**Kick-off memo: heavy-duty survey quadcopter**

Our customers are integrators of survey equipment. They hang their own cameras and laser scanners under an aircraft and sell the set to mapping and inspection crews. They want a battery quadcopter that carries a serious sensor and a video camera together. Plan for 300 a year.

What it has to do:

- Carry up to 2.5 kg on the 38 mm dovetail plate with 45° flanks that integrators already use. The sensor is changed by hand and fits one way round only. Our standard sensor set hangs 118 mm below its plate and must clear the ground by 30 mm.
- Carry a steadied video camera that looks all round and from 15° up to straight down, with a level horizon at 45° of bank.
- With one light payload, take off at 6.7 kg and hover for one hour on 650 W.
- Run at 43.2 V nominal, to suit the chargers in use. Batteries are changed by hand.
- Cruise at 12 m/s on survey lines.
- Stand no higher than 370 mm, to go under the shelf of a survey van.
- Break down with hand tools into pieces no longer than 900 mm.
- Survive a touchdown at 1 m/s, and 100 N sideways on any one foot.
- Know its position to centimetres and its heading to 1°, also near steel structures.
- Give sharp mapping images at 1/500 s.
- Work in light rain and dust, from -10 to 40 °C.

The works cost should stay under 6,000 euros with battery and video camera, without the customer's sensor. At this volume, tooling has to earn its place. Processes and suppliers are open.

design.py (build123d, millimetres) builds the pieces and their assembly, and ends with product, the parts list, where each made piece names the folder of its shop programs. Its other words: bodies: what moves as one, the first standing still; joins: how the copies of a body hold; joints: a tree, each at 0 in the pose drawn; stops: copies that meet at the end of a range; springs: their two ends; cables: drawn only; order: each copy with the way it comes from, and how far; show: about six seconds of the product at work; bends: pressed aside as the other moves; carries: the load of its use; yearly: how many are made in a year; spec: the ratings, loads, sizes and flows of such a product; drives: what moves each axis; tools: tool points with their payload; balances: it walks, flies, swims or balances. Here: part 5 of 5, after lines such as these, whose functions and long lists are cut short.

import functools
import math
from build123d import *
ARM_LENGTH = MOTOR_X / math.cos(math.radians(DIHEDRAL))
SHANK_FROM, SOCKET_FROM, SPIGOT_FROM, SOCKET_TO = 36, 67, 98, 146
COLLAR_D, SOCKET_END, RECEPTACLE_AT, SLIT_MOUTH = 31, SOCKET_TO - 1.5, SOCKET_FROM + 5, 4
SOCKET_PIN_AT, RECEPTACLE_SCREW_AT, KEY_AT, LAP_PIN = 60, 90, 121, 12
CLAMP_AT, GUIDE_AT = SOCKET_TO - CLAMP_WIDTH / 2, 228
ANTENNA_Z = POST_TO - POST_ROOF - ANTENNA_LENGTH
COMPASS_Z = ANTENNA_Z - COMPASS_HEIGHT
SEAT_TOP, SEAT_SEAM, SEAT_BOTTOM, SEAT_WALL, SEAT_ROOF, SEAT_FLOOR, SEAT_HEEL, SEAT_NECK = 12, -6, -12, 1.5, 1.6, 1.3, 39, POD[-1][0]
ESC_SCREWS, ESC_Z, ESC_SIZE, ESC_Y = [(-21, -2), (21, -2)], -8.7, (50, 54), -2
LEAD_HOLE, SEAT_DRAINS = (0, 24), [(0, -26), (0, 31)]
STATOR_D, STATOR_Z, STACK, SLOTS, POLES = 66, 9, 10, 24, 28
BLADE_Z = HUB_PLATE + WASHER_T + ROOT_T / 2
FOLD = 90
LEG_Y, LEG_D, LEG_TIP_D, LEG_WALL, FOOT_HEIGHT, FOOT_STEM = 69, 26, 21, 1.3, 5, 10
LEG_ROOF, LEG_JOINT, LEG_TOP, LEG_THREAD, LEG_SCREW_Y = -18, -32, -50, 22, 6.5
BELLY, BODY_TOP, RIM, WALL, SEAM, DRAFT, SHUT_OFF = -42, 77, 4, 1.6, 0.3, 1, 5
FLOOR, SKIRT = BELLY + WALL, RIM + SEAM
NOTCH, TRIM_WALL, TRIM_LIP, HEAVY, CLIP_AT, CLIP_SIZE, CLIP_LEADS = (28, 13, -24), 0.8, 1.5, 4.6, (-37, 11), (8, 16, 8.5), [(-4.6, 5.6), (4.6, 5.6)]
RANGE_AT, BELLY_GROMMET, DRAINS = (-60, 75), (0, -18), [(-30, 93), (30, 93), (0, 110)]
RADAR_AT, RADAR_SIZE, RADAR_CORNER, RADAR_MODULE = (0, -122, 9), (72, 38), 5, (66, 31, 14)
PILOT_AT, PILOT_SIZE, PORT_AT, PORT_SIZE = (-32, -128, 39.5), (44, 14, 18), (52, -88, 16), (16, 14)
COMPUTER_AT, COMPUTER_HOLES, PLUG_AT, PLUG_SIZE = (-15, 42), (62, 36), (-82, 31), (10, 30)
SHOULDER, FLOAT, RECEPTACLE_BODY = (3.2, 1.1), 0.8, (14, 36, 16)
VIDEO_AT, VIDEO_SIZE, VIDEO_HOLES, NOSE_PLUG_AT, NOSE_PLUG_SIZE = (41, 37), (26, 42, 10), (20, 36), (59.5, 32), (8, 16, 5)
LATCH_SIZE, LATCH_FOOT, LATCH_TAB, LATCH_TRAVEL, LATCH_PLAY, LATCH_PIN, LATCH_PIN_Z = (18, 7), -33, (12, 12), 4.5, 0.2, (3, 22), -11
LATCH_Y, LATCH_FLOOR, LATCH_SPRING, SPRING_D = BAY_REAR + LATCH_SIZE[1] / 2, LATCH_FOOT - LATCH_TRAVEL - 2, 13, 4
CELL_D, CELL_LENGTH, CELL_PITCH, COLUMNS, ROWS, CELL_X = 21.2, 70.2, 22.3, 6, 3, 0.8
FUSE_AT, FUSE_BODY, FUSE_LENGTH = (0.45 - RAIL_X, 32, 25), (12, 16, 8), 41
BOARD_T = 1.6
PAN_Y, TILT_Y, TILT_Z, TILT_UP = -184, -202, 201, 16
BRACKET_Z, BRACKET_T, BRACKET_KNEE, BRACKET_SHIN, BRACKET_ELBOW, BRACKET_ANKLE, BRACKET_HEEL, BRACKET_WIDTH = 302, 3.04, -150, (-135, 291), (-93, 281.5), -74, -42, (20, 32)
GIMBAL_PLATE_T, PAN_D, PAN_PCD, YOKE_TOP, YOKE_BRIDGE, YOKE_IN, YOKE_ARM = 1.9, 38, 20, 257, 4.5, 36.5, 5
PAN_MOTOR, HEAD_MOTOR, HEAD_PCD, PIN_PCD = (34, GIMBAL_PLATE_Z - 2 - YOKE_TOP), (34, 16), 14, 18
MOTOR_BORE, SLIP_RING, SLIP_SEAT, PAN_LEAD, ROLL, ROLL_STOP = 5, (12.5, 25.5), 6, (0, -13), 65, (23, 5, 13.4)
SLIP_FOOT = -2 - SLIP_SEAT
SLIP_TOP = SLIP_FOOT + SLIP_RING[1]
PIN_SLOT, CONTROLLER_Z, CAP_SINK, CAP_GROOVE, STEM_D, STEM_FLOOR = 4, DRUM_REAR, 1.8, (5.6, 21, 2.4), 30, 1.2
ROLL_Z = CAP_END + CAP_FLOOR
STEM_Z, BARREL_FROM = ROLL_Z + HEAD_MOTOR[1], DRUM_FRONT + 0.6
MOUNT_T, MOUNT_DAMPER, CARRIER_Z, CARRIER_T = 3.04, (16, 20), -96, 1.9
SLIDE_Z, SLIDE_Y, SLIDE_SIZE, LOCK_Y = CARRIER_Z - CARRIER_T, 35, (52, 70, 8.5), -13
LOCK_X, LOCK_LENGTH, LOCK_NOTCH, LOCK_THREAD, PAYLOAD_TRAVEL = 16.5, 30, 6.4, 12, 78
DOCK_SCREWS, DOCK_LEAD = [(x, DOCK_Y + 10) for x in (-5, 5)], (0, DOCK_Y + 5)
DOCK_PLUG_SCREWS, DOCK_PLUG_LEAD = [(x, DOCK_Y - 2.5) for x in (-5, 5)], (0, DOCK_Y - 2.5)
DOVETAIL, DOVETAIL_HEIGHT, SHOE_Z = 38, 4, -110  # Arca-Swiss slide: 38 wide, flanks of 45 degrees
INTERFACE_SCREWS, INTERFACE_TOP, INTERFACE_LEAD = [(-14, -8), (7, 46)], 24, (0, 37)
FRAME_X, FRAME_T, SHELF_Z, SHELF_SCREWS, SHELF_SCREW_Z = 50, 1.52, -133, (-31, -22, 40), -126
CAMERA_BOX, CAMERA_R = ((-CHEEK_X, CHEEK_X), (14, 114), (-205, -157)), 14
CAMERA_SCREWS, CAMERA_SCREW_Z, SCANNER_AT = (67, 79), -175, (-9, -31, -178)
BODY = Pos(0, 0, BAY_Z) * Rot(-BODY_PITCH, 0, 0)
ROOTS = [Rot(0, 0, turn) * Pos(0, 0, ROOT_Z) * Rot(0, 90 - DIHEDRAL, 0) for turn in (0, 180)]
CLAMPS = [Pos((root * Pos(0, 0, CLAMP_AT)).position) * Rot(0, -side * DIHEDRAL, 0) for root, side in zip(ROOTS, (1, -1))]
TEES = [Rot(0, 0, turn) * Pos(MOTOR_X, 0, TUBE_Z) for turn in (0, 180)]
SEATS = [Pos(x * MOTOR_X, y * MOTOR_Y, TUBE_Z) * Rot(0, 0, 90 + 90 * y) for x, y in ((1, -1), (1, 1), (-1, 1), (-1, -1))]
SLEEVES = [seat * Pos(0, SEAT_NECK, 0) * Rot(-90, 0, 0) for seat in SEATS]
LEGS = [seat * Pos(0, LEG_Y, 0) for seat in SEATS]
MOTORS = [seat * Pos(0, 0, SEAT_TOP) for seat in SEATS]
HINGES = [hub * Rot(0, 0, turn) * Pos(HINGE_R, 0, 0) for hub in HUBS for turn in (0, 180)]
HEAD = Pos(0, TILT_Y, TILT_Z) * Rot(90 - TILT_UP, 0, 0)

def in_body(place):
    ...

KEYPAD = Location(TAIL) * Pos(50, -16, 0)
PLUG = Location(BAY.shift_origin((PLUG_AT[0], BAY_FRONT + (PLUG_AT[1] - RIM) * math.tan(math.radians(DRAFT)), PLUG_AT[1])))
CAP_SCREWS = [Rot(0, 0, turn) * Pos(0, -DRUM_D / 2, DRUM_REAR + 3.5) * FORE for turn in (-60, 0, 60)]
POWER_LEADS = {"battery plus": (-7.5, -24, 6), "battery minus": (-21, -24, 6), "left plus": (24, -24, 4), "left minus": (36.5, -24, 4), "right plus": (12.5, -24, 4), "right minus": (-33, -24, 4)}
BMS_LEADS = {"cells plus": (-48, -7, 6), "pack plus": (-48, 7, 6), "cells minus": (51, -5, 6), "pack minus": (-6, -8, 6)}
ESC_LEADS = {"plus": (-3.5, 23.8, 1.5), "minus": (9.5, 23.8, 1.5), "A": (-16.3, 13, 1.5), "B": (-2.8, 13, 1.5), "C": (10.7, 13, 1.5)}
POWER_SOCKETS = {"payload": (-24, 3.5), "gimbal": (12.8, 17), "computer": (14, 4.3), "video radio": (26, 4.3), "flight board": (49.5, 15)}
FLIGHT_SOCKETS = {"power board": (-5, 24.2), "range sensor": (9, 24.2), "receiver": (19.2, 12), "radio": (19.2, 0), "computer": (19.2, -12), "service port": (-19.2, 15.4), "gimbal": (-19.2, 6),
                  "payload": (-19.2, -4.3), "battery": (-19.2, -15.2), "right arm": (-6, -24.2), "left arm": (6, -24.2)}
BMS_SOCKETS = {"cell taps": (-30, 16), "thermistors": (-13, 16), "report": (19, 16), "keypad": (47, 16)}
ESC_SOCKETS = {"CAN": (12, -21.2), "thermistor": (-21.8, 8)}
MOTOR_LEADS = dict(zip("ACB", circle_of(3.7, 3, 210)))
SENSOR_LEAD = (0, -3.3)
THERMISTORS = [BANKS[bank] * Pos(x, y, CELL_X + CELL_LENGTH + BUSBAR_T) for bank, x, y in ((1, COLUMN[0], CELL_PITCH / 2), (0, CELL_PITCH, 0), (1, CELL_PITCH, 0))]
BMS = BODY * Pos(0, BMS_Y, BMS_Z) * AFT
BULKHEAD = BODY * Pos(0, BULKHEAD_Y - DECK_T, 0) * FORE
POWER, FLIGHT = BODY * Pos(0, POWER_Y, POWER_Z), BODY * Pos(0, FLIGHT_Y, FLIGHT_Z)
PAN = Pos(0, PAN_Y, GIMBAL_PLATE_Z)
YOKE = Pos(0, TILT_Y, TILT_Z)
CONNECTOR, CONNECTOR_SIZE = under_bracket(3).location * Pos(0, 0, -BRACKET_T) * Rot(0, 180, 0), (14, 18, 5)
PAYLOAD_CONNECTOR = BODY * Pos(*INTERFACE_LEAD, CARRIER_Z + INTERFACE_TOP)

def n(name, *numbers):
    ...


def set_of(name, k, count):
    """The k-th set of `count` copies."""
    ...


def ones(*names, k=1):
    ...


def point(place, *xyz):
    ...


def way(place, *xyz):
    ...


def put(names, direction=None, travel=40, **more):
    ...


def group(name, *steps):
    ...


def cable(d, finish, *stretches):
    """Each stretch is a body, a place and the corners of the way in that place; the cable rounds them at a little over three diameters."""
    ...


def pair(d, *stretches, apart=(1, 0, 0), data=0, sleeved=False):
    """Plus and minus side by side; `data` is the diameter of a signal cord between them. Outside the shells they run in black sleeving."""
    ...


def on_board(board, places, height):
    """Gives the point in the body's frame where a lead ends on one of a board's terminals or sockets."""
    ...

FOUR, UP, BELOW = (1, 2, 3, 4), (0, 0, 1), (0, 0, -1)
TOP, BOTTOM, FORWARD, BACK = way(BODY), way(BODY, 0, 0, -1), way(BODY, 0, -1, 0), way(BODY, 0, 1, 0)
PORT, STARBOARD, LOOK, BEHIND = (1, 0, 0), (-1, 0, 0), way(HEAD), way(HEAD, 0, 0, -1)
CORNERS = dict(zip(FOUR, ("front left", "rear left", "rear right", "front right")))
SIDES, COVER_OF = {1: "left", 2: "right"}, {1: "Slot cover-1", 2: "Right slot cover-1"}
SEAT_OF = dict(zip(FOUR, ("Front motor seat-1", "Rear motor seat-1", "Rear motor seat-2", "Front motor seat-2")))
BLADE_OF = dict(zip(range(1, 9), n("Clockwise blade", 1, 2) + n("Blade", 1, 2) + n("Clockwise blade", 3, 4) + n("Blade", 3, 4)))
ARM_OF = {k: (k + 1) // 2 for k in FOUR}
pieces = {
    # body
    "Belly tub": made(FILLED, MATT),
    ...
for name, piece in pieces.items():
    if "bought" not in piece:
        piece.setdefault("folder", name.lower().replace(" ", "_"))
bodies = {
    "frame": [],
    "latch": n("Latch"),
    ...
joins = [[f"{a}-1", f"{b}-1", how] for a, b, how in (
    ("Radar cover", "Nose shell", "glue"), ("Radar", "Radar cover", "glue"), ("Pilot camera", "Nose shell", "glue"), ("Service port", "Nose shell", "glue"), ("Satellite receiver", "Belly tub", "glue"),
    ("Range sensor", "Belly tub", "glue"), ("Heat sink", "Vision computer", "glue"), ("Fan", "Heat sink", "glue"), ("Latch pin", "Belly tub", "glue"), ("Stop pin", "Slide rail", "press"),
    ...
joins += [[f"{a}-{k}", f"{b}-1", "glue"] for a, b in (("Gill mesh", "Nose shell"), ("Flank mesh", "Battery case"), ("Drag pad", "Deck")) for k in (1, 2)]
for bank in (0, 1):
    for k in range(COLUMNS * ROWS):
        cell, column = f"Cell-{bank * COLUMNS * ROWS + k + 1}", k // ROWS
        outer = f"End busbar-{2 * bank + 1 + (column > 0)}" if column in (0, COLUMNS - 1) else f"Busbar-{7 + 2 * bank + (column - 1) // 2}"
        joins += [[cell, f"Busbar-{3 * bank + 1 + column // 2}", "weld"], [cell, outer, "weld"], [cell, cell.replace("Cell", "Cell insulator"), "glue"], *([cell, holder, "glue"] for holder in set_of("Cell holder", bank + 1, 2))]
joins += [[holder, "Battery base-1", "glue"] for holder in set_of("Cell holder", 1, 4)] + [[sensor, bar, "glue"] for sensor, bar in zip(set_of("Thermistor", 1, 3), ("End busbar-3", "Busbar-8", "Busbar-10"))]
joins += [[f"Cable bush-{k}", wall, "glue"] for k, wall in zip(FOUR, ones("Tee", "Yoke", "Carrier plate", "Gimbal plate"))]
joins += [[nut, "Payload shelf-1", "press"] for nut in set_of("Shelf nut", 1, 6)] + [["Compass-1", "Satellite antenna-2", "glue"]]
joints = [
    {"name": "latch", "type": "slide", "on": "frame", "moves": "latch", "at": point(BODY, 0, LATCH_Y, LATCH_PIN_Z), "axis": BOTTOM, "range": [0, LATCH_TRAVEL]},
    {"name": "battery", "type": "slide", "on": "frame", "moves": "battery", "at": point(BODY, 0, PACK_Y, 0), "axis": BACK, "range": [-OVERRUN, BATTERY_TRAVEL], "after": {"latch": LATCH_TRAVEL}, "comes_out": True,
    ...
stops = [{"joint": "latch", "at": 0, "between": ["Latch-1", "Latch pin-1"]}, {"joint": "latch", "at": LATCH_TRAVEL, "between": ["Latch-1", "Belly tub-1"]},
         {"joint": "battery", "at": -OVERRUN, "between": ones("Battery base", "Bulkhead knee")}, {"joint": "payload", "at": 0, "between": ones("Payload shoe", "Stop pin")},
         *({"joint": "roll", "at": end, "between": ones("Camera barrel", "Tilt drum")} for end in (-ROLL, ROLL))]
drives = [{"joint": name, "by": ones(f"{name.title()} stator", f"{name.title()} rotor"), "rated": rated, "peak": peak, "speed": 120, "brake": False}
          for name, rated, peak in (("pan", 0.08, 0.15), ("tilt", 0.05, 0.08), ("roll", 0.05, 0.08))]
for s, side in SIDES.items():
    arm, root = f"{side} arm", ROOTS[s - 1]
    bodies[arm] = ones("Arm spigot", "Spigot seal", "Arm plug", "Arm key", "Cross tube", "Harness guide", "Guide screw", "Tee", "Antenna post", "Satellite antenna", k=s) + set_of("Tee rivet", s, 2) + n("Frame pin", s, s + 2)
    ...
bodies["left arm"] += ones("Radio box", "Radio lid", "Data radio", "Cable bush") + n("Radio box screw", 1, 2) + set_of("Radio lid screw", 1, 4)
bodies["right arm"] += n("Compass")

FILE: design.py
for k, corner in CORNERS.items():
    arm, rotor, leg = f"{SIDES[ARM_OF[k]]} arm", f"{corner} rotor", f"{corner} leg"
    bodies[arm] += ([SEAT_OF[k]] + ones("Side tube", "Seat sleeve", "Lamp window", "Motor board", "Thermal pad", "Seat cover", "Motor base", "Stator", "Winding", "Leg socket", "Leg dowel", "Antenna jack", "Motor grommet", k=k)
                    + set_of("Cover screw", k, 2) + set_of("Motor screw", k, 4) + set_of("Motor bearing outer", k, 2) + set_of("Leg screw", k, 2) + n("Frame pin", k + 4, k + 8))
    bodies[rotor] = (ones("Motor shaft", "Bearing spacer", "Bell spacer", "Motor bell", "Flux ring", "Magnet ring", "Shaft washer", "Shaft screw", "Hub", "Hub cap", k=k) + set_of("Motor bearing inner", k, 2) + set_of("Hub screw", k, 4)
                     + set_of("Blade sleeve", k, 2) + set_of("Pivot screw", k, 2) + set_of("Blade washer", k, 4) + set_of("Wave spring", k, 2))
    bodies[leg] = ones("Leg collar", "Link antenna", "Leg", "Foot", k=k)
    joins += [[f"{a}-{k}", f"{b}-{k}", how] for a, b, how in (
        ("Side tube", "Seat sleeve", "glue"), ("Stator", "Motor base", "glue"), ("Motor shaft", "Motor bell", "press"), ("Flux ring", "Motor bell", "glue"), ("Magnet ring", "Flux ring", "glue"),
        ("Leg dowel", "Leg socket", "press"), ("Antenna jack", "Leg dowel", "glue"), ("Link antenna", "Leg collar", "glue"), ("Leg", "Leg collar", "glue"), ("Foot", "Leg", "snap"), ("Thermal pad", "Seat cover", "glue"))]
    joins += [[f"Side tube-{k}", f"Tee-{ARM_OF[k]}", "glue"], [f"Seat sleeve-{k}", SEAT_OF[k], "glue"], [f"Lamp window-{k}", SEAT_OF[k], "glue"], [f"Motor grommet-{k}", SEAT_OF[k], "glue"]]
    joins += [[f"Frame pin-{k + 4}", SEAT_OF[k], "glue"], [f"Frame pin-{k + 8}", f"Seat sleeve-{k}", "glue"]]
    joins += [[ring, f"Motor base-{k}", "press"] for ring in set_of("Motor bearing outer", k, 2)]
    joints += [{"name": rotor, "type": "hinge", "on": arm, "moves": rotor, "at": point(MOTORS[k - 1], 0, 0, STATOR_Z), "axis": UP},
               {"name": leg, "type": "screw", "on": arm, "moves": leg, "at": point(LEGS[k - 1], 0, 0, LEG_JOINT), "axis": BELOW, "pitch": 1, "range": [0, 3240], "comes_out": True, "lifted": True}]
    # 0.0955 N m an ampere, less the iron's drag: 1.0 N m at 11.2 A, and 1.5 N m at the board's limit of 17 A. The propeller takes 0.034 N m a newton of thrust:
    # 0.80 N m to hover at 9.6 kg, and the peak at 3400 rpm, for which the winding needs 38 V
    drives += [{"joint": rotor, "by": ones("Stator", "Magnet ring", k=k), "rated": 1.0, "peak": 1.5, "speed": 20400, "brake": False}]
    for b in (2 * k - 1, 2 * k):
        bodies[f"blade {b}"] = [BLADE_OF[b]]
        joints += [{"name": f"blade {b}", "type": "hinge", "on": rotor, "moves": f"blade {b}", "at": point(HINGES[b - 1], 0, 0, BLADE_Z), "axis": UP, "range": [-FOLD, FOLD],
                    "holds_by": [f"Blade washer-{2 * b}", BLADE_OF[b]]}]


def motor_steps(k):
    lower, upper = (ones("Motor bearing outer", "Motor bearing inner", k=b) for b in (2 * k - 1, 2 * k))
    return [group(f"bell {k}", put(f"Flux ring-{k}"), put(f"Magnet ring-{k}", BELOW), put(f"Motor bell-{k}", UP), put(f"Motor shaft-{k}", UP)),
            group(f"motor {k}", put(f"Motor base-{k}"), put(lower, BELOW), put(f"Bearing spacer-{k}", UP), put(upper, UP), put(ones("Stator", "Winding", k=k), UP), put(f"Bell spacer-{k}", UP),
                  put(f"@bell {k}", UP), put(f"Shaft washer-{k}", BELOW), put(f"Shaft screw-{k}", BELOW)),
            group(f"seat {k}", put(SEAT_OF[k]), put(f"Motor grommet-{k}", UP, 10), put(f"Seat sleeve-{k}", way(SLEEVES[k - 1])), put(f"Lamp window-{k}", way(SEATS[k - 1], 0, -1, 0)), put(f"Side tube-{k}", way(SLEEVES[k - 1])),
                  put(n("Frame pin", k + 4, k + 8), BELOW, 10)),
            group(f"leg socket {k}", put(f"Leg socket-{k}"), put(f"Leg dowel-{k}", UP, 15))]


def arm_steps(s):
    ends, root, tee = (2 * s - 1, 2 * s), ROOTS[s - 1], TEES[s - 1]
    steps = [group(f"cross tube {s}", put(f"Cross tube-{s}"), put(f"Harness guide-{s}", way(root), 100), put(f"Guide screw-{s}", way(root, 0, -1, 0)), put(f"Arm spigot-{s}", way(root, 0, 0, -1)),
                   put(f"Spigot seal-{s}", way(root, 0, 0, -1), 15), put(f"Arm plug-{s}", way(root, 0, 0, -1)), put([f"Arm key-{s}", f"Frame pin-{s}"], way(root, 1, 0, 0), 12)),
             group(f"post {s}", put(f"Antenna post-{s}"), put(f"Satellite antenna-{s}", BELOW), *[put("Compass-1", BELOW)] * (s == 2))]
    fit = [put(f"Tee-{s}"), put(f"@cross tube {s}", way(root, 0, 0, -1)), put(f"Frame pin-{s + 2}", way(root, 1, 0, 0), 10), *(put(f"@seat {k}", way(SEATS[k - 1], 0, -1, 0)) for k in ends),
           put(set_of("Tee rivet", s, 2), way(tee, 1, 0, 0)), put(f"@post {s}", UP, 50), *(put(f"@motor {k}", UP) for k in ends), put(set_of("Motor screw", s, 8), BELOW),
           put(n("Motor board", *ends), BELOW), put(n("Thermal pad", *ends), BELOW),
           put(n("Seat cover", *ends), BELOW), put(set_of("Cover screw", s, 4), BELOW), *(put(f"@leg socket {k}", BELOW) for k in ends), put(set_of("Leg screw", s, 4), BELOW), put(n("Antenna jack", *ends), BELOW)]
    if s == 1:
        steps += [group("radio", put("Radio lid-1"), put("Data radio-1", UP))]
        fit += [put("Cable bush-1", BELOW, 10), put("Radio box-1", BELOW), put(n("Radio box screw", 1, 2), BELOW), put("@radio", BELOW), put(set_of("Radio lid screw", 1, 4), BELOW)]
    return [*(step for k in ends for step in motor_steps(k)), *steps, group(f"arm {s}", *fit)]


def bank_steps(b):
    out, inward = (PORT, STARBOARD) if b == 1 else (STARBOARD, PORT)
    rings = [[ring for k, ring in enumerate(set_of("Cell insulator", b, COLUMNS * ROWS)) if k // ROWS % 2 == turned] for turned in (0, 1)]
    return group(f"bank {b}", put(f"Cell holder-{2 * b - 1}"), put(set_of("Cell", b, COLUMNS * ROWS), inward, 75), put(f"Cell holder-{2 * b}", out), put(rings[0], out, 10), put(rings[1], inward, 10),
                 put(set_of("Busbar", b, 3), inward), put(set_of("Busbar", 3 + b, 2) + set_of("End busbar", b, 2), out), put(n("Thermistor", *((2,), (1, 3))[b - 1]), out), *[put("Separator-1", inward)] * (b == 1))


order = [
    put("Belly tub-1"), put("Grommet-1", BOTTOM, 10),
    group("spar", put("Core-1"), put(n("Window trim", 1, 2), FORWARD, 10), put(n("Window trim", 3, 4), BACK, 10),
          *(step for s, root in zip(SIDES, ROOTS) for step in (put(f"Arm socket-{s}", way(root)), put(f"Socket pin-{s}", way(root, -1, 0, 0), 12)))),
    put("@spar", TOP, 60), put(list(COVER_OF.values()), TOP),
    *(step for s, root in zip(SIDES, ROOTS) for step in (put(f"Arm receptacle-{s}", way(root), 80), put(f"Receptacle screw-{s}", way(root, 1, 0, 0), 15), put(f"Root clamp-{s}", way(root)))),
    # All leads of the flight board are plugged in before the power board covers it; the other end of each is a plug that is reached later
    put(ones("Satellite receiver", "Range sensor", "Flight board"), TOP, 60), put(set_of("Board screw", 1, 4), TOP, 60), put("Power board-1", TOP), put(set_of("Board screw", 2, 4), TOP),
    group("deck", put("Deck-1"), put("Notch trim-1", way(BODY, 0, -1, -1), 30), put(ones("Vision computer", "Video radio", "Lead clip", "Nose connector") + n("Bulkhead knee", 1, 2), FORWARD, 50),
          put(set_of("Bulkhead screw", 1, 12) + n("Clip screw"), BACK),
          put("Heat sink-1", FORWARD), put("Fan-1", FORWARD), put(n("Drag pad", 1, 2), TOP)),
    put("@deck", TOP), put(set_of("Deck screw", 1, 4) + set_of("Knee screw", 1, 4) + n("Battery rail", 1, 2), TOP), put(set_of("Bay screw", 1, 6), TOP),
    put("Battery receptacle-1", FORWARD), put(n("Shoulder screw", 1, 2), BACK), put("Deck film-1", TOP),
    group("radar", put("Radar cover-1"), put("Radar-1", BACK, 80)),
    group("nose", put("Nose shell-1"), put(["Brow mesh-1", *n("Gill mesh", 1, 2)], BACK, 60), put("Pilot camera-1", FORWARD), put("Service port-1", FORWARD, 30), put("@radar", FORWARD)),
    put("@nose", FORWARD, 60), put(n("Nose screw", 1, 2), BACK), put(n("Chin screw", 1, 2), FORWARD, 30), put("Bay gasket-1", BACK, 20),
    put("Latch spring-1", TOP, 50), put("Latch-1", TOP, 50), put("Latch pin-1", PORT),
    group("camera", put("Lens tube-1"), put("Video camera-1", BEHIND), put("Lens glass-1", LOOK)),
    group("drum cap", put("Drum cap-1"), put(ones("Roll stator", "Roll rotor"), LOOK), put(set_of("Roll screw", 1, 4), BEHIND), put("Gimbal controller-1", LOOK)),
    group("head", put("Tilt drum-1"), put(ones("Tilt stator", "Tilt rotor"), PORT), put(set_of("Drum screw", 1, 4), STARBOARD, 60), put(ones("Tilt bearing outer", "Tilt bearing inner"), STARBOARD)),
    group("gimbal", put("Pan housing-1"), put(ones("Pan stator", "Pan rotor"), BELOW), put("Gimbal plate-1", UP), put(set_of("Pan screw", 1, 4), UP), put(ones("Slip ring stator", "Slip ring rotor"), UP), put("Cable bush-4", UP, 10), put(set_of("Gimbal damper", 1, 4), UP),
          put(set_of("Gimbal plate screw", 1, 4), BELOW, 12), put("Yoke-1", BELOW), put("Cable bush-2", BELOW, 10), put(set_of("Yoke screw", 1, 4), BELOW), put("@head", BELOW, 70), put("Tilt dowel-1", PORT), put("Tilt pin-1", STARBOARD),
          put(set_of("Tilt screw", 1, 4), PORT), put(set_of("Pin screw", 1, 3), STARBOARD), put("@drum cap", BEHIND), *(put(f"Cap screw-{k + 1}", way(HEAD * turn)) for k, turn in enumerate(CAP_SCREWS)),
          put("Camera barrel-1", LOOK, 60), put(set_of("Barrel screw", 1, 4), LOOK, 100), put("@camera", LOOK, 90), put("Lens hood-1", LOOK)),
    group("damper arm", put("Damper arm-1"), put("Mount damper-3", BOTTOM), put("Front damper screw-1", TOP)),
    group("mount", put("Mount plate-1"), put("@damper arm", BOTTOM), put(n("Damper arm washer", 1, 2), BOTTOM), put(n("Damper arm screw", 1, 2) + n("Mount damper", 1, 2) + n("Catch rod", 1, 2), BOTTOM),
          put(n("Mount screw", 1, 2) + n("Rod screw", 1, 2), TOP), put("Gimbal bracket-1", TOP), put(set_of("Bracket screw", 1, 4), TOP), put("Gimbal connector-1", way(CONNECTOR), 10), put("@gimbal", BELOW),
          *(put(f"Catch post-{k}", path=[[0, 0, -16], [50 * side, 0, 0]]) for k, side in ((1, -1), (2, 1))), put(set_of("Damper screw", 1, 4) + n("Catch screw", 1, 2), UP)),
    put("@mount", BOTTOM, 60), put(set_of("Belly screw", 1, 4), BOTTOM),
    group("carrier", put("Carrier plate-1"), put("Payload receptacle-1", BOTTOM), put(n("Dock screw", 1, 2) + n("Cable bush", 3), TOP), put("Payload interface-1", TOP), put("Interface box-1", TOP),
          put(n("Interface screw", 1, 2), BOTTOM), put("Slide rail-1", BOTTOM), put("Stop pin-1", BOTTOM), put(set_of("Rail screw", 1, 4), TOP), put(n("Damper post", 1, 2) + n("Payload connector"), TOP)),
    put("@carrier", BOTTOM), put(n("Post screw", 1, 2) + n("Front damper screw", 2) + n("Catch washer", 1, 2), BOTTOM, 50), put(n("Catch screw", 3, 4), BOTTOM),
    *arm_steps(1), *arm_steps(2),
    *(step for s in SIDES for step in (put(f"@arm {s}", way(ROOTS[s - 1]), 70), put(f"Safety screw-{s}", way(CLAMPS[s - 1]), 15), put(f"Clamp screw-{s}", (0, -1, 0), 30))),
    *(step for k in FOUR for step in (group(f"leg {k}", put(f"Leg collar-{k}"), put(f"Link antenna-{k}", BELOW, 50), put(f"Leg-{k}", BELOW, 150), put(f"Foot-{k}", BELOW, 10)), put(f"@leg {k}", BELOW, 15))),
    group("shelf", put("Payload shelf-1"), put(set_of("Shelf nut", 1, 3), STARBOARD, 10), put(set_of("Shelf nut", 2, 3), PORT, 10), put("Grommet-2", BOTTOM, 10), put("Recorder-1", TOP)),

    group("scanner", put("Scanner bracket-1"), put("Scanner-1", BOTTOM), put(n("Payload screw", 5, 6), TOP)),
    group("payload", put("Payload frame-1"), put("Payload shoe-1", TOP), put(set_of("Payload screw", 1, 4), BOTTOM), put("Payload plug-1", TOP), put(n("Plug screw", 1, 2), BOTTOM),
          put("@shelf", BOTTOM, 60), put("Shelf screw-1", PORT), put(n("Shelf screw", 2, 3, 4), STARBOARD),
          put("Mapping camera-1", BOTTOM), put(n("Payload screw", 7, 8), PORT), put(n("Payload screw", 9, 10), STARBOARD), put("@scanner", BOTTOM, 60), put(n("Hanger screw", 1, 2), PORT)),
    put("@payload", path=[[PAYLOAD_TRAVEL * v for v in FORWARD], [30 * v for v in BOTTOM], [160, 0, 0]]), put("Lock screw-1", PORT, 20),
    bank_steps(1), bank_steps(2),
    group("case", put("Battery case-1"), put("Case liner-1", BOTTOM, 80), put("Flank mesh-1", STARBOARD, 20), put("Flank mesh-2", PORT, 20), put("Battery keypad-1", way(BODY * KEYPAD))),
    # The pack is wired complete on its base; only the keypad's tail, which has slack for it, goes to the case
    group("battery", put("Battery base-1"), put("@bank 1", TOP, 80), put("@bank 2", TOP, 80), put("Fuse-1", STARBOARD), put("Battery board-1", BACK), put(set_of("Pack board screw", 1, 4), BACK),
          put("Battery plug-1", way(BODY * PLUG, 0, 1, 0), 20), put("@case", TOP, 80), put("Pack plug screw-1", way(BODY * PLUG)), put(set_of("Case screw", 1, 4), PORT), put(set_of("Case screw", 2, 4), STARBOARD)),
    put("@battery", BACK, 170, aside={"Latch-1": [LATCH_TRAVEL * v for v in BOTTOM]}),
    *(step for k in FOUR for step in (
        group(f"propeller {k}", put(f"Hub-{k}"), put(n("Blade washer", 4 * k - 3, 4 * k - 1), UP), put([BLADE_OF[2 * k - 1], BLADE_OF[2 * k]], UP), put(n("Blade washer", 4 * k - 2, 4 * k), UP),
              put(set_of("Wave spring", k, 2), UP), put(f"Hub cap-{k}", UP), put(set_of("Blade sleeve", k, 2), UP), put(set_of("Pivot screw", k, 2), UP)),
        put(f"@propeller {k}", UP))),
    put(set_of("Hub screw", 1, 16), UP),
]

# Rails: battery, 12 x 3 cells, 43.2 V 75 A, switched by the battery board and fused at 80 A; from it the power board makes, each behind its own fuse, 24 V 3 A (payload),
#   12 V 4 A (vision computer, radar, video radio, and the gimbal through an electronic fuse of 3 A) and 5 V 2.5 A (flight board, on three contacts a pole).
#   On the flight board, receiver, data radio, range sensor and compass each have a current-limit switch of their own.
# Rotors: a motor board each, which measures its current and holds it to 17 A, and reads the winding's thermistor; 4 mm2 to the arm's plug, 1.5 mm2 on to the board, commands over CAN;
#   no brakes or encoders.
# Pan, tilt and roll motors with their encoders: gimbal controller, 0.8 A each at peak, 2.65 A with the camera. The slip ring's 18 ways carry supply (3 a pole, 6 A), CAN (2), video (2),
#   the pan motor's phases (3) and its encoder (3); two are spare.
# Flight board: CAN to the gimbal and to the compass in the right antenna post; CAN, trigger and time pulse to the payload interface. Vision computer: pilot camera, radar and fan;
#   it takes the gimbal's video and the payload's Ethernet, and sends both to the video radio. Recorder: mapping camera and scanner.
# Battery board: cell taps, three thermistors and keypad; its electronics are fed through a resistor and a 250 mA fuse. It switches on only while a loop through the receptacle is closed,
#   and first charges the aircraft's capacitors through a resistor. It reports over two optically isolated wires, with no ground that could bridge its switch.
# Stop: the keypad's button opens the battery's switch, and a motor board stops when its commands time out.
PLUS, MINUS, SIGNAL, COAX, SLEEVED = "red rubber", "black rubber", "#6b6f76 rubber", "#b08d57 rubber", "#1c1d20 rubber"
PACK, HULL, LOAD, ARM_LEAD = ("battery", BODY), ("frame", BODY), ("payload", BODY), 4
pack_lug, pack_socket = on_board(BMS, BMS_LEADS, 7), on_board(BMS, BMS_SOCKETS, 3.6)
battery_lug, arm_lug, outlet = on_board(POWER, POWER_LEADS, 7), on_board(POWER, POWER_LEADS, 5.5), on_board(POWER, POWER_SOCKETS, 5.7)
flight = on_board(FLIGHT, FLIGHT_SOCKETS, 3.6)
sensor = lambda k: point(in_body(THERMISTORS[k]), 0, 0, 1.5)
fuse_tab = lambda end: (-80, FUSE_AT[1] + 18 * end, FUSE_AT[2])
pack_plug, bay_plug = (lambda z: (PLUG_AT[0], -41, PLUG_AT[1] + z)), (lambda z: point(in_body(BULKHEAD), PLUG_AT[0] + RECEPTACLE_BODY[0] / 2, PLUG_AT[1] + z, RECEPTACLE_BODY[2] - 4))
clipped = lambda k, *places: [point(in_body(BULKHEAD), x, CLIP_AT[1] + CLIP_LEADS[k][0], CLIP_LEADS[k][1]) for x in places]
nose_plug = lambda end: point(in_body(BULKHEAD), NOSE_PLUG_AT[0], NOSE_PLUG_AT[1] + end * NOSE_PLUG_SIZE[1] / 2, NOSE_PLUG_SIZE[2] / 2)
video = lambda x, forward: point(in_body(BULKHEAD), VIDEO_AT[0] + x, VIDEO_AT[1] - VIDEO_SIZE[1] / 2, forward)
computer = lambda x: (x, -55, 20)
belly = lambda x, y: ((x, BELLY_GROMMET[1] + y, BELLY + 8), (x, BELLY_GROMMET[1] + y, BELLY - 5))
interface = lambda x: ("frame", PAYLOAD_CONNECTOR, (x, -15, 2.5), (x, -CONNECTOR_SIZE[1] / 2, 2.5))
over_heel = lambda x: ((x, -31, BELLY - 5), (x, BRACKET_HEEL + 1, BELLY + 5))
to_gimbal = lambda x: ("frame", CONNECTOR, (x, 16, 2.5), (x, CONNECTOR_SIZE[1] / 2, 2.5))
cables = [
    # battery: the link between the banks, cells to board, board to fuse and plug, report, taps, thermistors and keypad
    cable(HEAVY, PLUS, (*PACK, (79, -38.7, 67.5), (66, -41.9, 68.2), (-66, -41.9, 68.2), (-79, -38.7, 67.5))),
    cable(HEAVY, PLUS, (*PACK, (-77, 80, 63.5), (-73, 91, 52), (-59.5, 108.5, 37.5), pack_lug("cells plus"))),
    cable(HEAVY, MINUS, (*PACK, (77, 80, 63.5), (72.5, 94.5, 57.5), (58, 108.5, 41), pack_lug("cells minus"))),
    cable(HEAVY, PLUS, (*PACK, pack_lug("pack plus"), (-71, 108, 18.5), fuse_tab(1))),
    cable(HEAVY, PLUS, (*PACK, fuse_tab(-1), (-79.5, -18, 30), pack_plug(0))),
    cable(HEAVY, MINUS, (*PACK, pack_lug("pack minus"), (-18, 109, 40), (-83.5, 91.5, 61.5), (-86.5, 20, 45), (-86.5, -14, 21), pack_plug(-10))),
    cable(1.4, SIGNAL, (*PACK, pack_socket("report"), (13, 113, 16), (-33, 113, 27), (-60, 105, 32), (-73, 89, 33), (-78, 0, 42), pack_plug(9))),
    cable(2, SIGNAL, (*PACK, pack_socket("cell taps", -4), (-39, 106, 10), (-68, 101, 15), (-87, 73, 19), (-85, 42, 31), (-72.3, -8, 36))),
    cable(2, SIGNAL, (*PACK, pack_socket("cell taps", 4), (-11, 112, 25), (53, 113, 28), (73, 91, 27), (74, 11, 32), (72.3, -8, 36))),
    cable(1, SIGNAL, (*PACK, pack_socket("thermistors", -2.5), (-35, 114, 17), (-55, 113, 29), (-74, 85, 44), sensor(0))),
    cable(1, SIGNAL, (*PACK, pack_socket("thermistors", 2.5), (-8, 105, 11), (63, 102, 20), (75, 83, 26), (74, 54, 34), sensor(1))),
    cable(1, SIGNAL, (*PACK, pack_socket("thermistors"), (-30, 111, 17), (-60, 105, 27), (-73, 87, 29), (-73, 4, 34), sensor(2))),
    cable(0.6, COAX, (*PACK, pack_socket("keypad"), (10, 110, 10), (6, 111, 16), (8, 111, 20), (59, 102, 23), (61, 102, 26), KEYPAD.position + (0, -1, 0.6))),
    # body: the supply, through the clip and the trimmed notch and window; boards, radios and sensors
    cable(HEAVY, PLUS, (*HULL, bay_plug(0), (-67.5, -63.5, 31), *clipped(1, -55.5, -27.5), (-10, -53.5, -1.5), (-9, 4, -20.5), (-8, 34, -12), battery_lug("battery plus"))),
    cable(HEAVY, MINUS, (*HULL, bay_plug(-10), (-66.5, -63.5, 21), *clipped(0, -44.5, -21.5), (-14, -42.5, -8.5), (-14.5, 7.5, -20), (-18, 32, -12), battery_lug("battery minus"))),
    cable(1.4, SIGNAL, (*HULL, bay_plug(9), (-64, -63, 33), (-36, -62, 17), (-32, -60, 14), (-27, -54, 8), (-24, -48, -1), (-19, 8, -19), (-19, 28, -24), flight("battery"))),
    cable(2, SIGNAL, (*HULL, on_board(POWER, POWER_SOCKETS, 3.6)("flight board"), (60, 79, -14), (66, 71, -24), (54, 63, -24), (9, 79, -24), flight("power board"))),
    *pair(1.2, (*HULL, outlet("computer"), (16, 38, -14), (12, -8, -13), (11, -19, -11), (7, -48, -1), (6, -51, 3), computer(4))),
    *pair(1.2, (*HULL, outlet("video radio"), (16, 36, -16), (13, 10, -16), (15, -7, -14), (23, -47, -1), (26, -53, 4), video(-6, 6.5))),
    cable(1.6, SIGNAL, (*HULL, flight("computer"), (17, 31, -25), (13, -14, -14), (12, -37, -7), (11, -48, -1), (10, -52, 6), computer(9))),
    cable(1.6, SIGNAL, (*HULL, flight("service port"), (-17, 71, -28), (14, 7, -21), (21, -45, -7), (24, -54, 1), (40, -54.5, 8), (58, -54.5, 12), nose_plug(-1))),
    cable(1.6, SIGNAL, (*HULL, flight("receiver"), (27, 74, -29), (34, 74, FLOOR + 9))),
    cable(1.6, SIGNAL, (*HULL, flight("range sensor"), (-7, 84, -24), (-38, 81, -24), (*RANGE_AT, FLOOR + 8))),
    cable(1.6, SIGNAL, (*HULL, (20, -55, 40), (VIDEO_AT[0] - VIDEO_SIZE[0] / 2, -55, 40))),
    cable(1, SIGNAL, (*HULL, (16, -58.4, 42), (16, -73, 42), (0, -73, 42))),
    # nose: service port, pilot camera and radar have loops, so that they are plugged in with the nose held 40 ahead
    cable(1.6, SIGNAL, (*HULL, nose_plug(1), (59.5, -54, 53), (62, -59, 62), (65, -68, 65), (67, -80, 60), (66, -82, 52), (PORT_AT[0], -68, 22), (PORT_AT[0], PORT_AT[1] + 6.5, PORT_AT[2]))),
    cable(1.4, SIGNAL, (*HULL, (-46, -58.4, 50), (-46, -62, 50), (-75, -77, 28), (-76, -81, 27), (-74, -85, 27), (-38, -100, PILOT_AT[2]), (-36, PILOT_AT[1] + PILOT_SIZE[2], PILOT_AT[2]))),
    cable(1.6, SIGNAL, (*HULL, (0, -58.4, 22), (0, -66, 22), (22, -77, 27), (28, -71, 24), (21, -62, 16), (0, -71, 10), (0, RADAR_AT[1] + WALL + RADAR_MODULE[2], 11))),
    # payload: supply, commands and Ethernet, through the grommet and with slack across the dampers; they part at the carrier's connector and at the slide's
    *pair(1.6, (*HULL, outlet("payload"), (-31, 39, -10), (-31, 35, -11), (-17, 12, -28), (-6, -12, -27), *belly(0, 2.2), (2, -13, -52), (11.5, -2, -58), (11.5, 9, -64)), interface(0), sleeved=True),
    cable(1.6, SIGNAL, (*HULL, flight("payload"), (-21, 35, -25), (-21, 14, -27), (-9, -11, -29), *belly(-2.6, 0.8), (-4, -15, -52), (-11, -2, -58), (-11, 10, -64)), interface(-4)),
    cable(1.6, SIGNAL, (*HULL, computer(14), (15, -52, 7), (15, -50, 3), (15, -47, -2), *belly(2.6, 0.8), (5, -15, -52), (15, -3, -58), (15, 10, -64)), interface(4)),
    *pair(1.4, ("frame", PAYLOAD_CONNECTOR, (0, 0, 0), (0, 0, 8 - INTERFACE_TOP)), data=1.4),
    *pair(1.4, (*HULL, (0, 39.5, CARRIER_Z + 6.6), (*DOCK_LEAD, CARRIER_Z + 8), (*DOCK_LEAD, SLIDE_Z - 0.5)), data=1.4),
    *pair(1.2, (*LOAD, (*DOCK_PLUG_LEAD, SHOE_Z - 2.5), (*DOCK_PLUG_LEAD, SHELF_Z + 9), (12, 34.5, SHELF_Z + 9)), data=1.4),
    *pair(1.2, (*LOAD, (0, 34.8, SHELF_Z + 12), (0, 43.2, SHELF_Z + 12), (0, 43.2, CAMERA_BOX[2][1] - 0.5)), data=1.4, sleeved=True),
    *pair(1.2, (*LOAD, (0, 34.8, SHELF_Z + 8), (0, 40.8, SHELF_Z + 8), (0, 40.8, -141), (44, 20, -137), (47, -14, -137), (46, -20, -172), (12, -20, SCANNER_AT[2] + 6), (10, -20, SCANNER_AT[2] - 0.5)), data=1.4, sleeved=True),
    # gimbal: supply, commands and video up through the mount plate to its connector, along the top of the bracket to the slip ring, and from there to the pan motor and through the pan shaft and the tilt pin
    *pair(1.4, (*HULL, outlet("gimbal"), (12, 74, -13), (8, 25, -14), (7, -5, -20), (6, -10, -22), *belly(0, -2.2), *over_heel(0)), to_gimbal(0), sleeved=True),
    cable(1.4, SIGNAL, (*HULL, flight("gimbal"), (-18, 64, -29), (-9, 13, -27), (-5, -12, -25), *belly(-2.6, -1), *over_heel(-3)), to_gimbal(-3)),
    cable(1.4, SIGNAL, (*HULL, computer(18), (15, -54, 8), (12, -49, -4), (8, -40, -16), *belly(2.6, -1), *over_heel(3)), to_gimbal(3)),
    *pair(1.4, ("frame", CONNECTOR, (0, -CONNECTOR_SIZE[1] / 2, 2.5), (0, -16.5, 2.5)), ("frame", PAN, (0, 63.5, 0), (0, 48, 14), (0, 30, 19), (0, 4.4, 23.5), (0, 4.4, SLIP_TOP)), data=1.6, sleeved=True),
    cable(1.2, SLEEVED, ("frame", PAN, (0, -4.4, SLIP_TOP), (0, -4.4, 22), (*PAN_LEAD, 22), (*PAN_LEAD, -2))),
    *pair(0.9, ("yoke", PAN, (0, 0, SLIP_FOOT - 8)), ("yoke", Pos(0, PAN_Y, YOKE_TOP), (0, 0, -6.6), (-18, 0, -6.6), (-31, -1, -14)), ("yoke", YOKE, (-35.2, 10, 28), (-34.8, 0, 15), (-34.8, 0, 0)),
          ("drum", HEAD, (-21, 0, 0), (-21, 0, CONTROLLER_Z)), apart=(0, 1, 0), data=1.4, sleeved=True),
    *pair(0.9, ("drum", HEAD, (10, -21, CONTROLLER_Z), (13, -19, -1), (16.7, -10, 0), (16.7, -2.8, 0), (21, -2.8, 0)), apart=(0, 0, 1)),
    *pair(0.9, ("drum", HEAD, (0, 23, CONTROLLER_Z - 2.4), (0, 22, ROLL_Z + 4), (0, HEAD_MOTOR[0] / 2, ROLL_Z + 3.5))),
    *pair(0.9, ("drum", HEAD, (0, -21, CONTROLLER_Z - 2.4), (0, -19, ROLL_Z - 1.5), (0, 0, ROLL_Z - 1.5), (0, 0, ROLL_Z + 6)), ("camera", HEAD, (0, 0, STEM_Z), (0, 0, STEM_Z + 5)), data=1.2),
]
# The way of each arm's leads from the boards to its socket
ARM_WAYS = {"left plus": [(18.5, 33, -14), (18, 15.5, -24)], "left minus": [(18, 26, -14), (23, 7, -19.5)], "right plus": [(12, 28.5, -15), (7, 15, -20), (-1, 10, -23.5)],
            "right minus": [(-24, 34.5, -11.5), (-19.5, 16.5, -18.5), (-27, 6.5, -20.5)], "left bus": [(13, 28, -27), (22, 17, -27)], "right bus": [(-13, 22, -24), (-19, 15, -23)],
            "left antenna": [(30, 42, -34), (20, 20, -29), (21, 16, -29), (25, 13, -30)], "right antenna": [(33, 42, -34), (29, 39, -32), (3, 26, -28), (-31, 12, -30)]}
for s, side in SIDES.items():
    arm, root, tee, x = f"{side} arm", ROOTS[s - 1], TEES[s - 1], 3 - 2 * s
    into = lambda u, v: ("frame", root, (u, v * x, SHANK_FROM + 12), (u, v * x, RECEPTACLE_AT))
    along = lambda u, v: (arm, root, (u, v, KEY_AT + 3), (u, v, GUIDE_AT), (u, v, ARM_LENGTH - 24))
    cables += [
        cable(ARM_LEAD, PLUS, (*HULL, arm_lug(f"{side} plus"), *ARM_WAYS[f"{side} plus"]), into(-x, -4.5)),
        cable(ARM_LEAD, MINUS, (*HULL, arm_lug(f"{side} minus"), *ARM_WAYS[f"{side} minus"]), into(-4, 0.5)),
        cable(1.6, SIGNAL, (*HULL, flight(arm), *ARM_WAYS[f"{side} bus"]), into(5, -3)),
        cable(1.2, COAX, (*HULL, *ARM_WAYS[f"{side} antenna"]), into(6, 1)),
        cable(1.2, COAX, along(-8.5, 0), (arm, tee, (-15, 0, 5), (0, 0, 6), (0, 0, ANTENNA_Z))),
    ]
    if s == 1:
        cables += [cable(1.6, SIGNAL, (*HULL, flight("radio"), (19, 54, -28), (22, 18, -25), (25, 15, -25)), into(2, 4)), cable(1.6, SIGNAL, along(8.2, 0), (arm, tee, (-15, 0, -8), (0, 0, -6), (0, 0, -29)))]
    else:
        cables += [cable(1.2, COAX, (*HULL, video(-11, 7.5), (20, -48, 0), (10, -37, -10), (-1, -26, -16), (-35, 6, -29), (-40, 9, -28)), into(2, 5)),
                   cable(1.2, COAX, (*HULL, video(-9, 7.5), (27, -56, 9), (15, -47, -5), (10, -42, -9), (-30, 0, -28), (-39, 7, -29)), into(4, 5)),
                   cable(1.6, SIGNAL, along(8.2, 0), (arm, tee, (-15, 0, -8), (2.4, 0, -4), (2.4, 0, COMPASS_Z)))]
    for k, t in ((2 * s - 1, -1), (2 * s, 1)):
        seat = SEATS[k - 1]
        turn = lambda u, v, drop: (along(u, v * t), (arm, tee, (1 - drop, v * t, -0.8 * u), (1 - drop, 40 * t, -u)))
        pad = lambda title, height=1.2: ((ESC_LEADS | ESC_SOCKETS)[title][0], (ESC_LEADS | ESC_SOCKETS)[title][1] + ESC_Y, ESC_Z + BOARD_T + height)
        to_stator = lambda dx, dy, z: ((dx, LEAD_HOLE[1] + dy, z), (dx, LEAD_HOLE[1] + dy, SEAT_TOP + STATOR_Z - 2.6))
        to_leg = (arm, seat, (0, 150, 4), (3, LEG_Y + 22, 3), (0, LEG_Y, 2), (0, LEG_Y, LEG_JOINT + 22))
        cables += [
            cable(2.8, PLUS, *turn(1.4, 1.5, 1), (arm, seat, (0, 110, -1.4), (-4, 85, -2), (-3, 32, -4), pad("plus"))),
            cable(2.8, MINUS, *turn(4.4, 1.5, 1), (arm, seat, (0, 110, -4.4), (4, 85, -5), (3.5, 30, -5), pad("minus"))),
            cable(1.6, SIGNAL, *turn(3, 4.3, 4), (arm, seat, (3 * t, 200, 1.5), (-3, 110, 1.5), (-6, 47, 3), (-7, 16, 3), (10, -16, -2), pad("CAN", 3.6))),
            *(cable(2.6, "copper", (arm, seat, pad(phase), *to_stator(*place, 0.5))) for phase, place in MOTOR_LEADS.items()),
            cable(1, SIGNAL, (arm, seat, pad("thermistor", 2.9), (-12, 12, 5), *to_stator(*SENSOR_LEAD, 5))),
            cable(1.2, COAX, *([(arm, tee, (0, 1.8 * t, -29), (0, 1.8 * t, -5), (3, 12 * t, -1), (2, 30 * t, 4))] if s == 1 else turn(-7, 2.5, 1)), to_leg),
        ]

SPIN = {f"{corner} rotor": (-1) ** k for k, corner in CORNERS.items()}
product = {
    "name": "Heavy-duty survey quadcopter",
    "yearly": 300,
    "pieces": pieces, "bodies": bodies, "joins": joins, "joints": joints, "stops": stops, "drives": drives, "order": order, "cables": cables,
    "bends": [[pad, "Battery base-1"] for pad in n("Drag pad", 1, 2)] + [["Bay gasket-1", "Battery case-1"]],
    "springs": [{"copy": "Latch spring-1", "from": ["frame", point(BODY, 0, LATCH_Y, LATCH_FLOOR)], "to": ["latch", point(BODY, 0, LATCH_Y, LATCH_FLOOR + LATCH_SPRING)]}],
    "tools": [{"on": "Slide rail-1", "at": point(BODY, 0, SLIDE_Y, SHOE_Z), "payload_kg": 2.5}],
    "carries": [{"on": ["Slide rail-1"], "newtons": 25}],
    "balances": True,
    "show": [
        {"move": {"tilt": TILT_UP, **{name: 360 * turn for name, turn in SPIN.items()}}, "seconds": 1},
        {"move": {"pan": 45, "tilt": TILT_UP + 35, "roll": 25, **{name: 1440 * turn for name, turn in SPIN.items()}}, "seconds": 1.5, "steady": True},
        {"move": {"pan": -45, "roll": -25, **{name: 2520 * turn for name, turn in SPIN.items()}}, "seconds": 1.5, "steady": True},
        {"move": {"pan": 0, "tilt": TILT_UP + 85, "roll": 0, **{name: 3600 * turn for name, turn in SPIN.items()}}, "seconds": 1.5, "steady": True},
        {"move": {"tilt": 0, **{name: 4320 * turn for name, turn in SPIN.items()}}, "seconds": 1},
    ],
    "spec": {"grams": 6700, "size": [None, None, 370], "volts": 43.2, "watts": 650, "run_hours": 1},
}
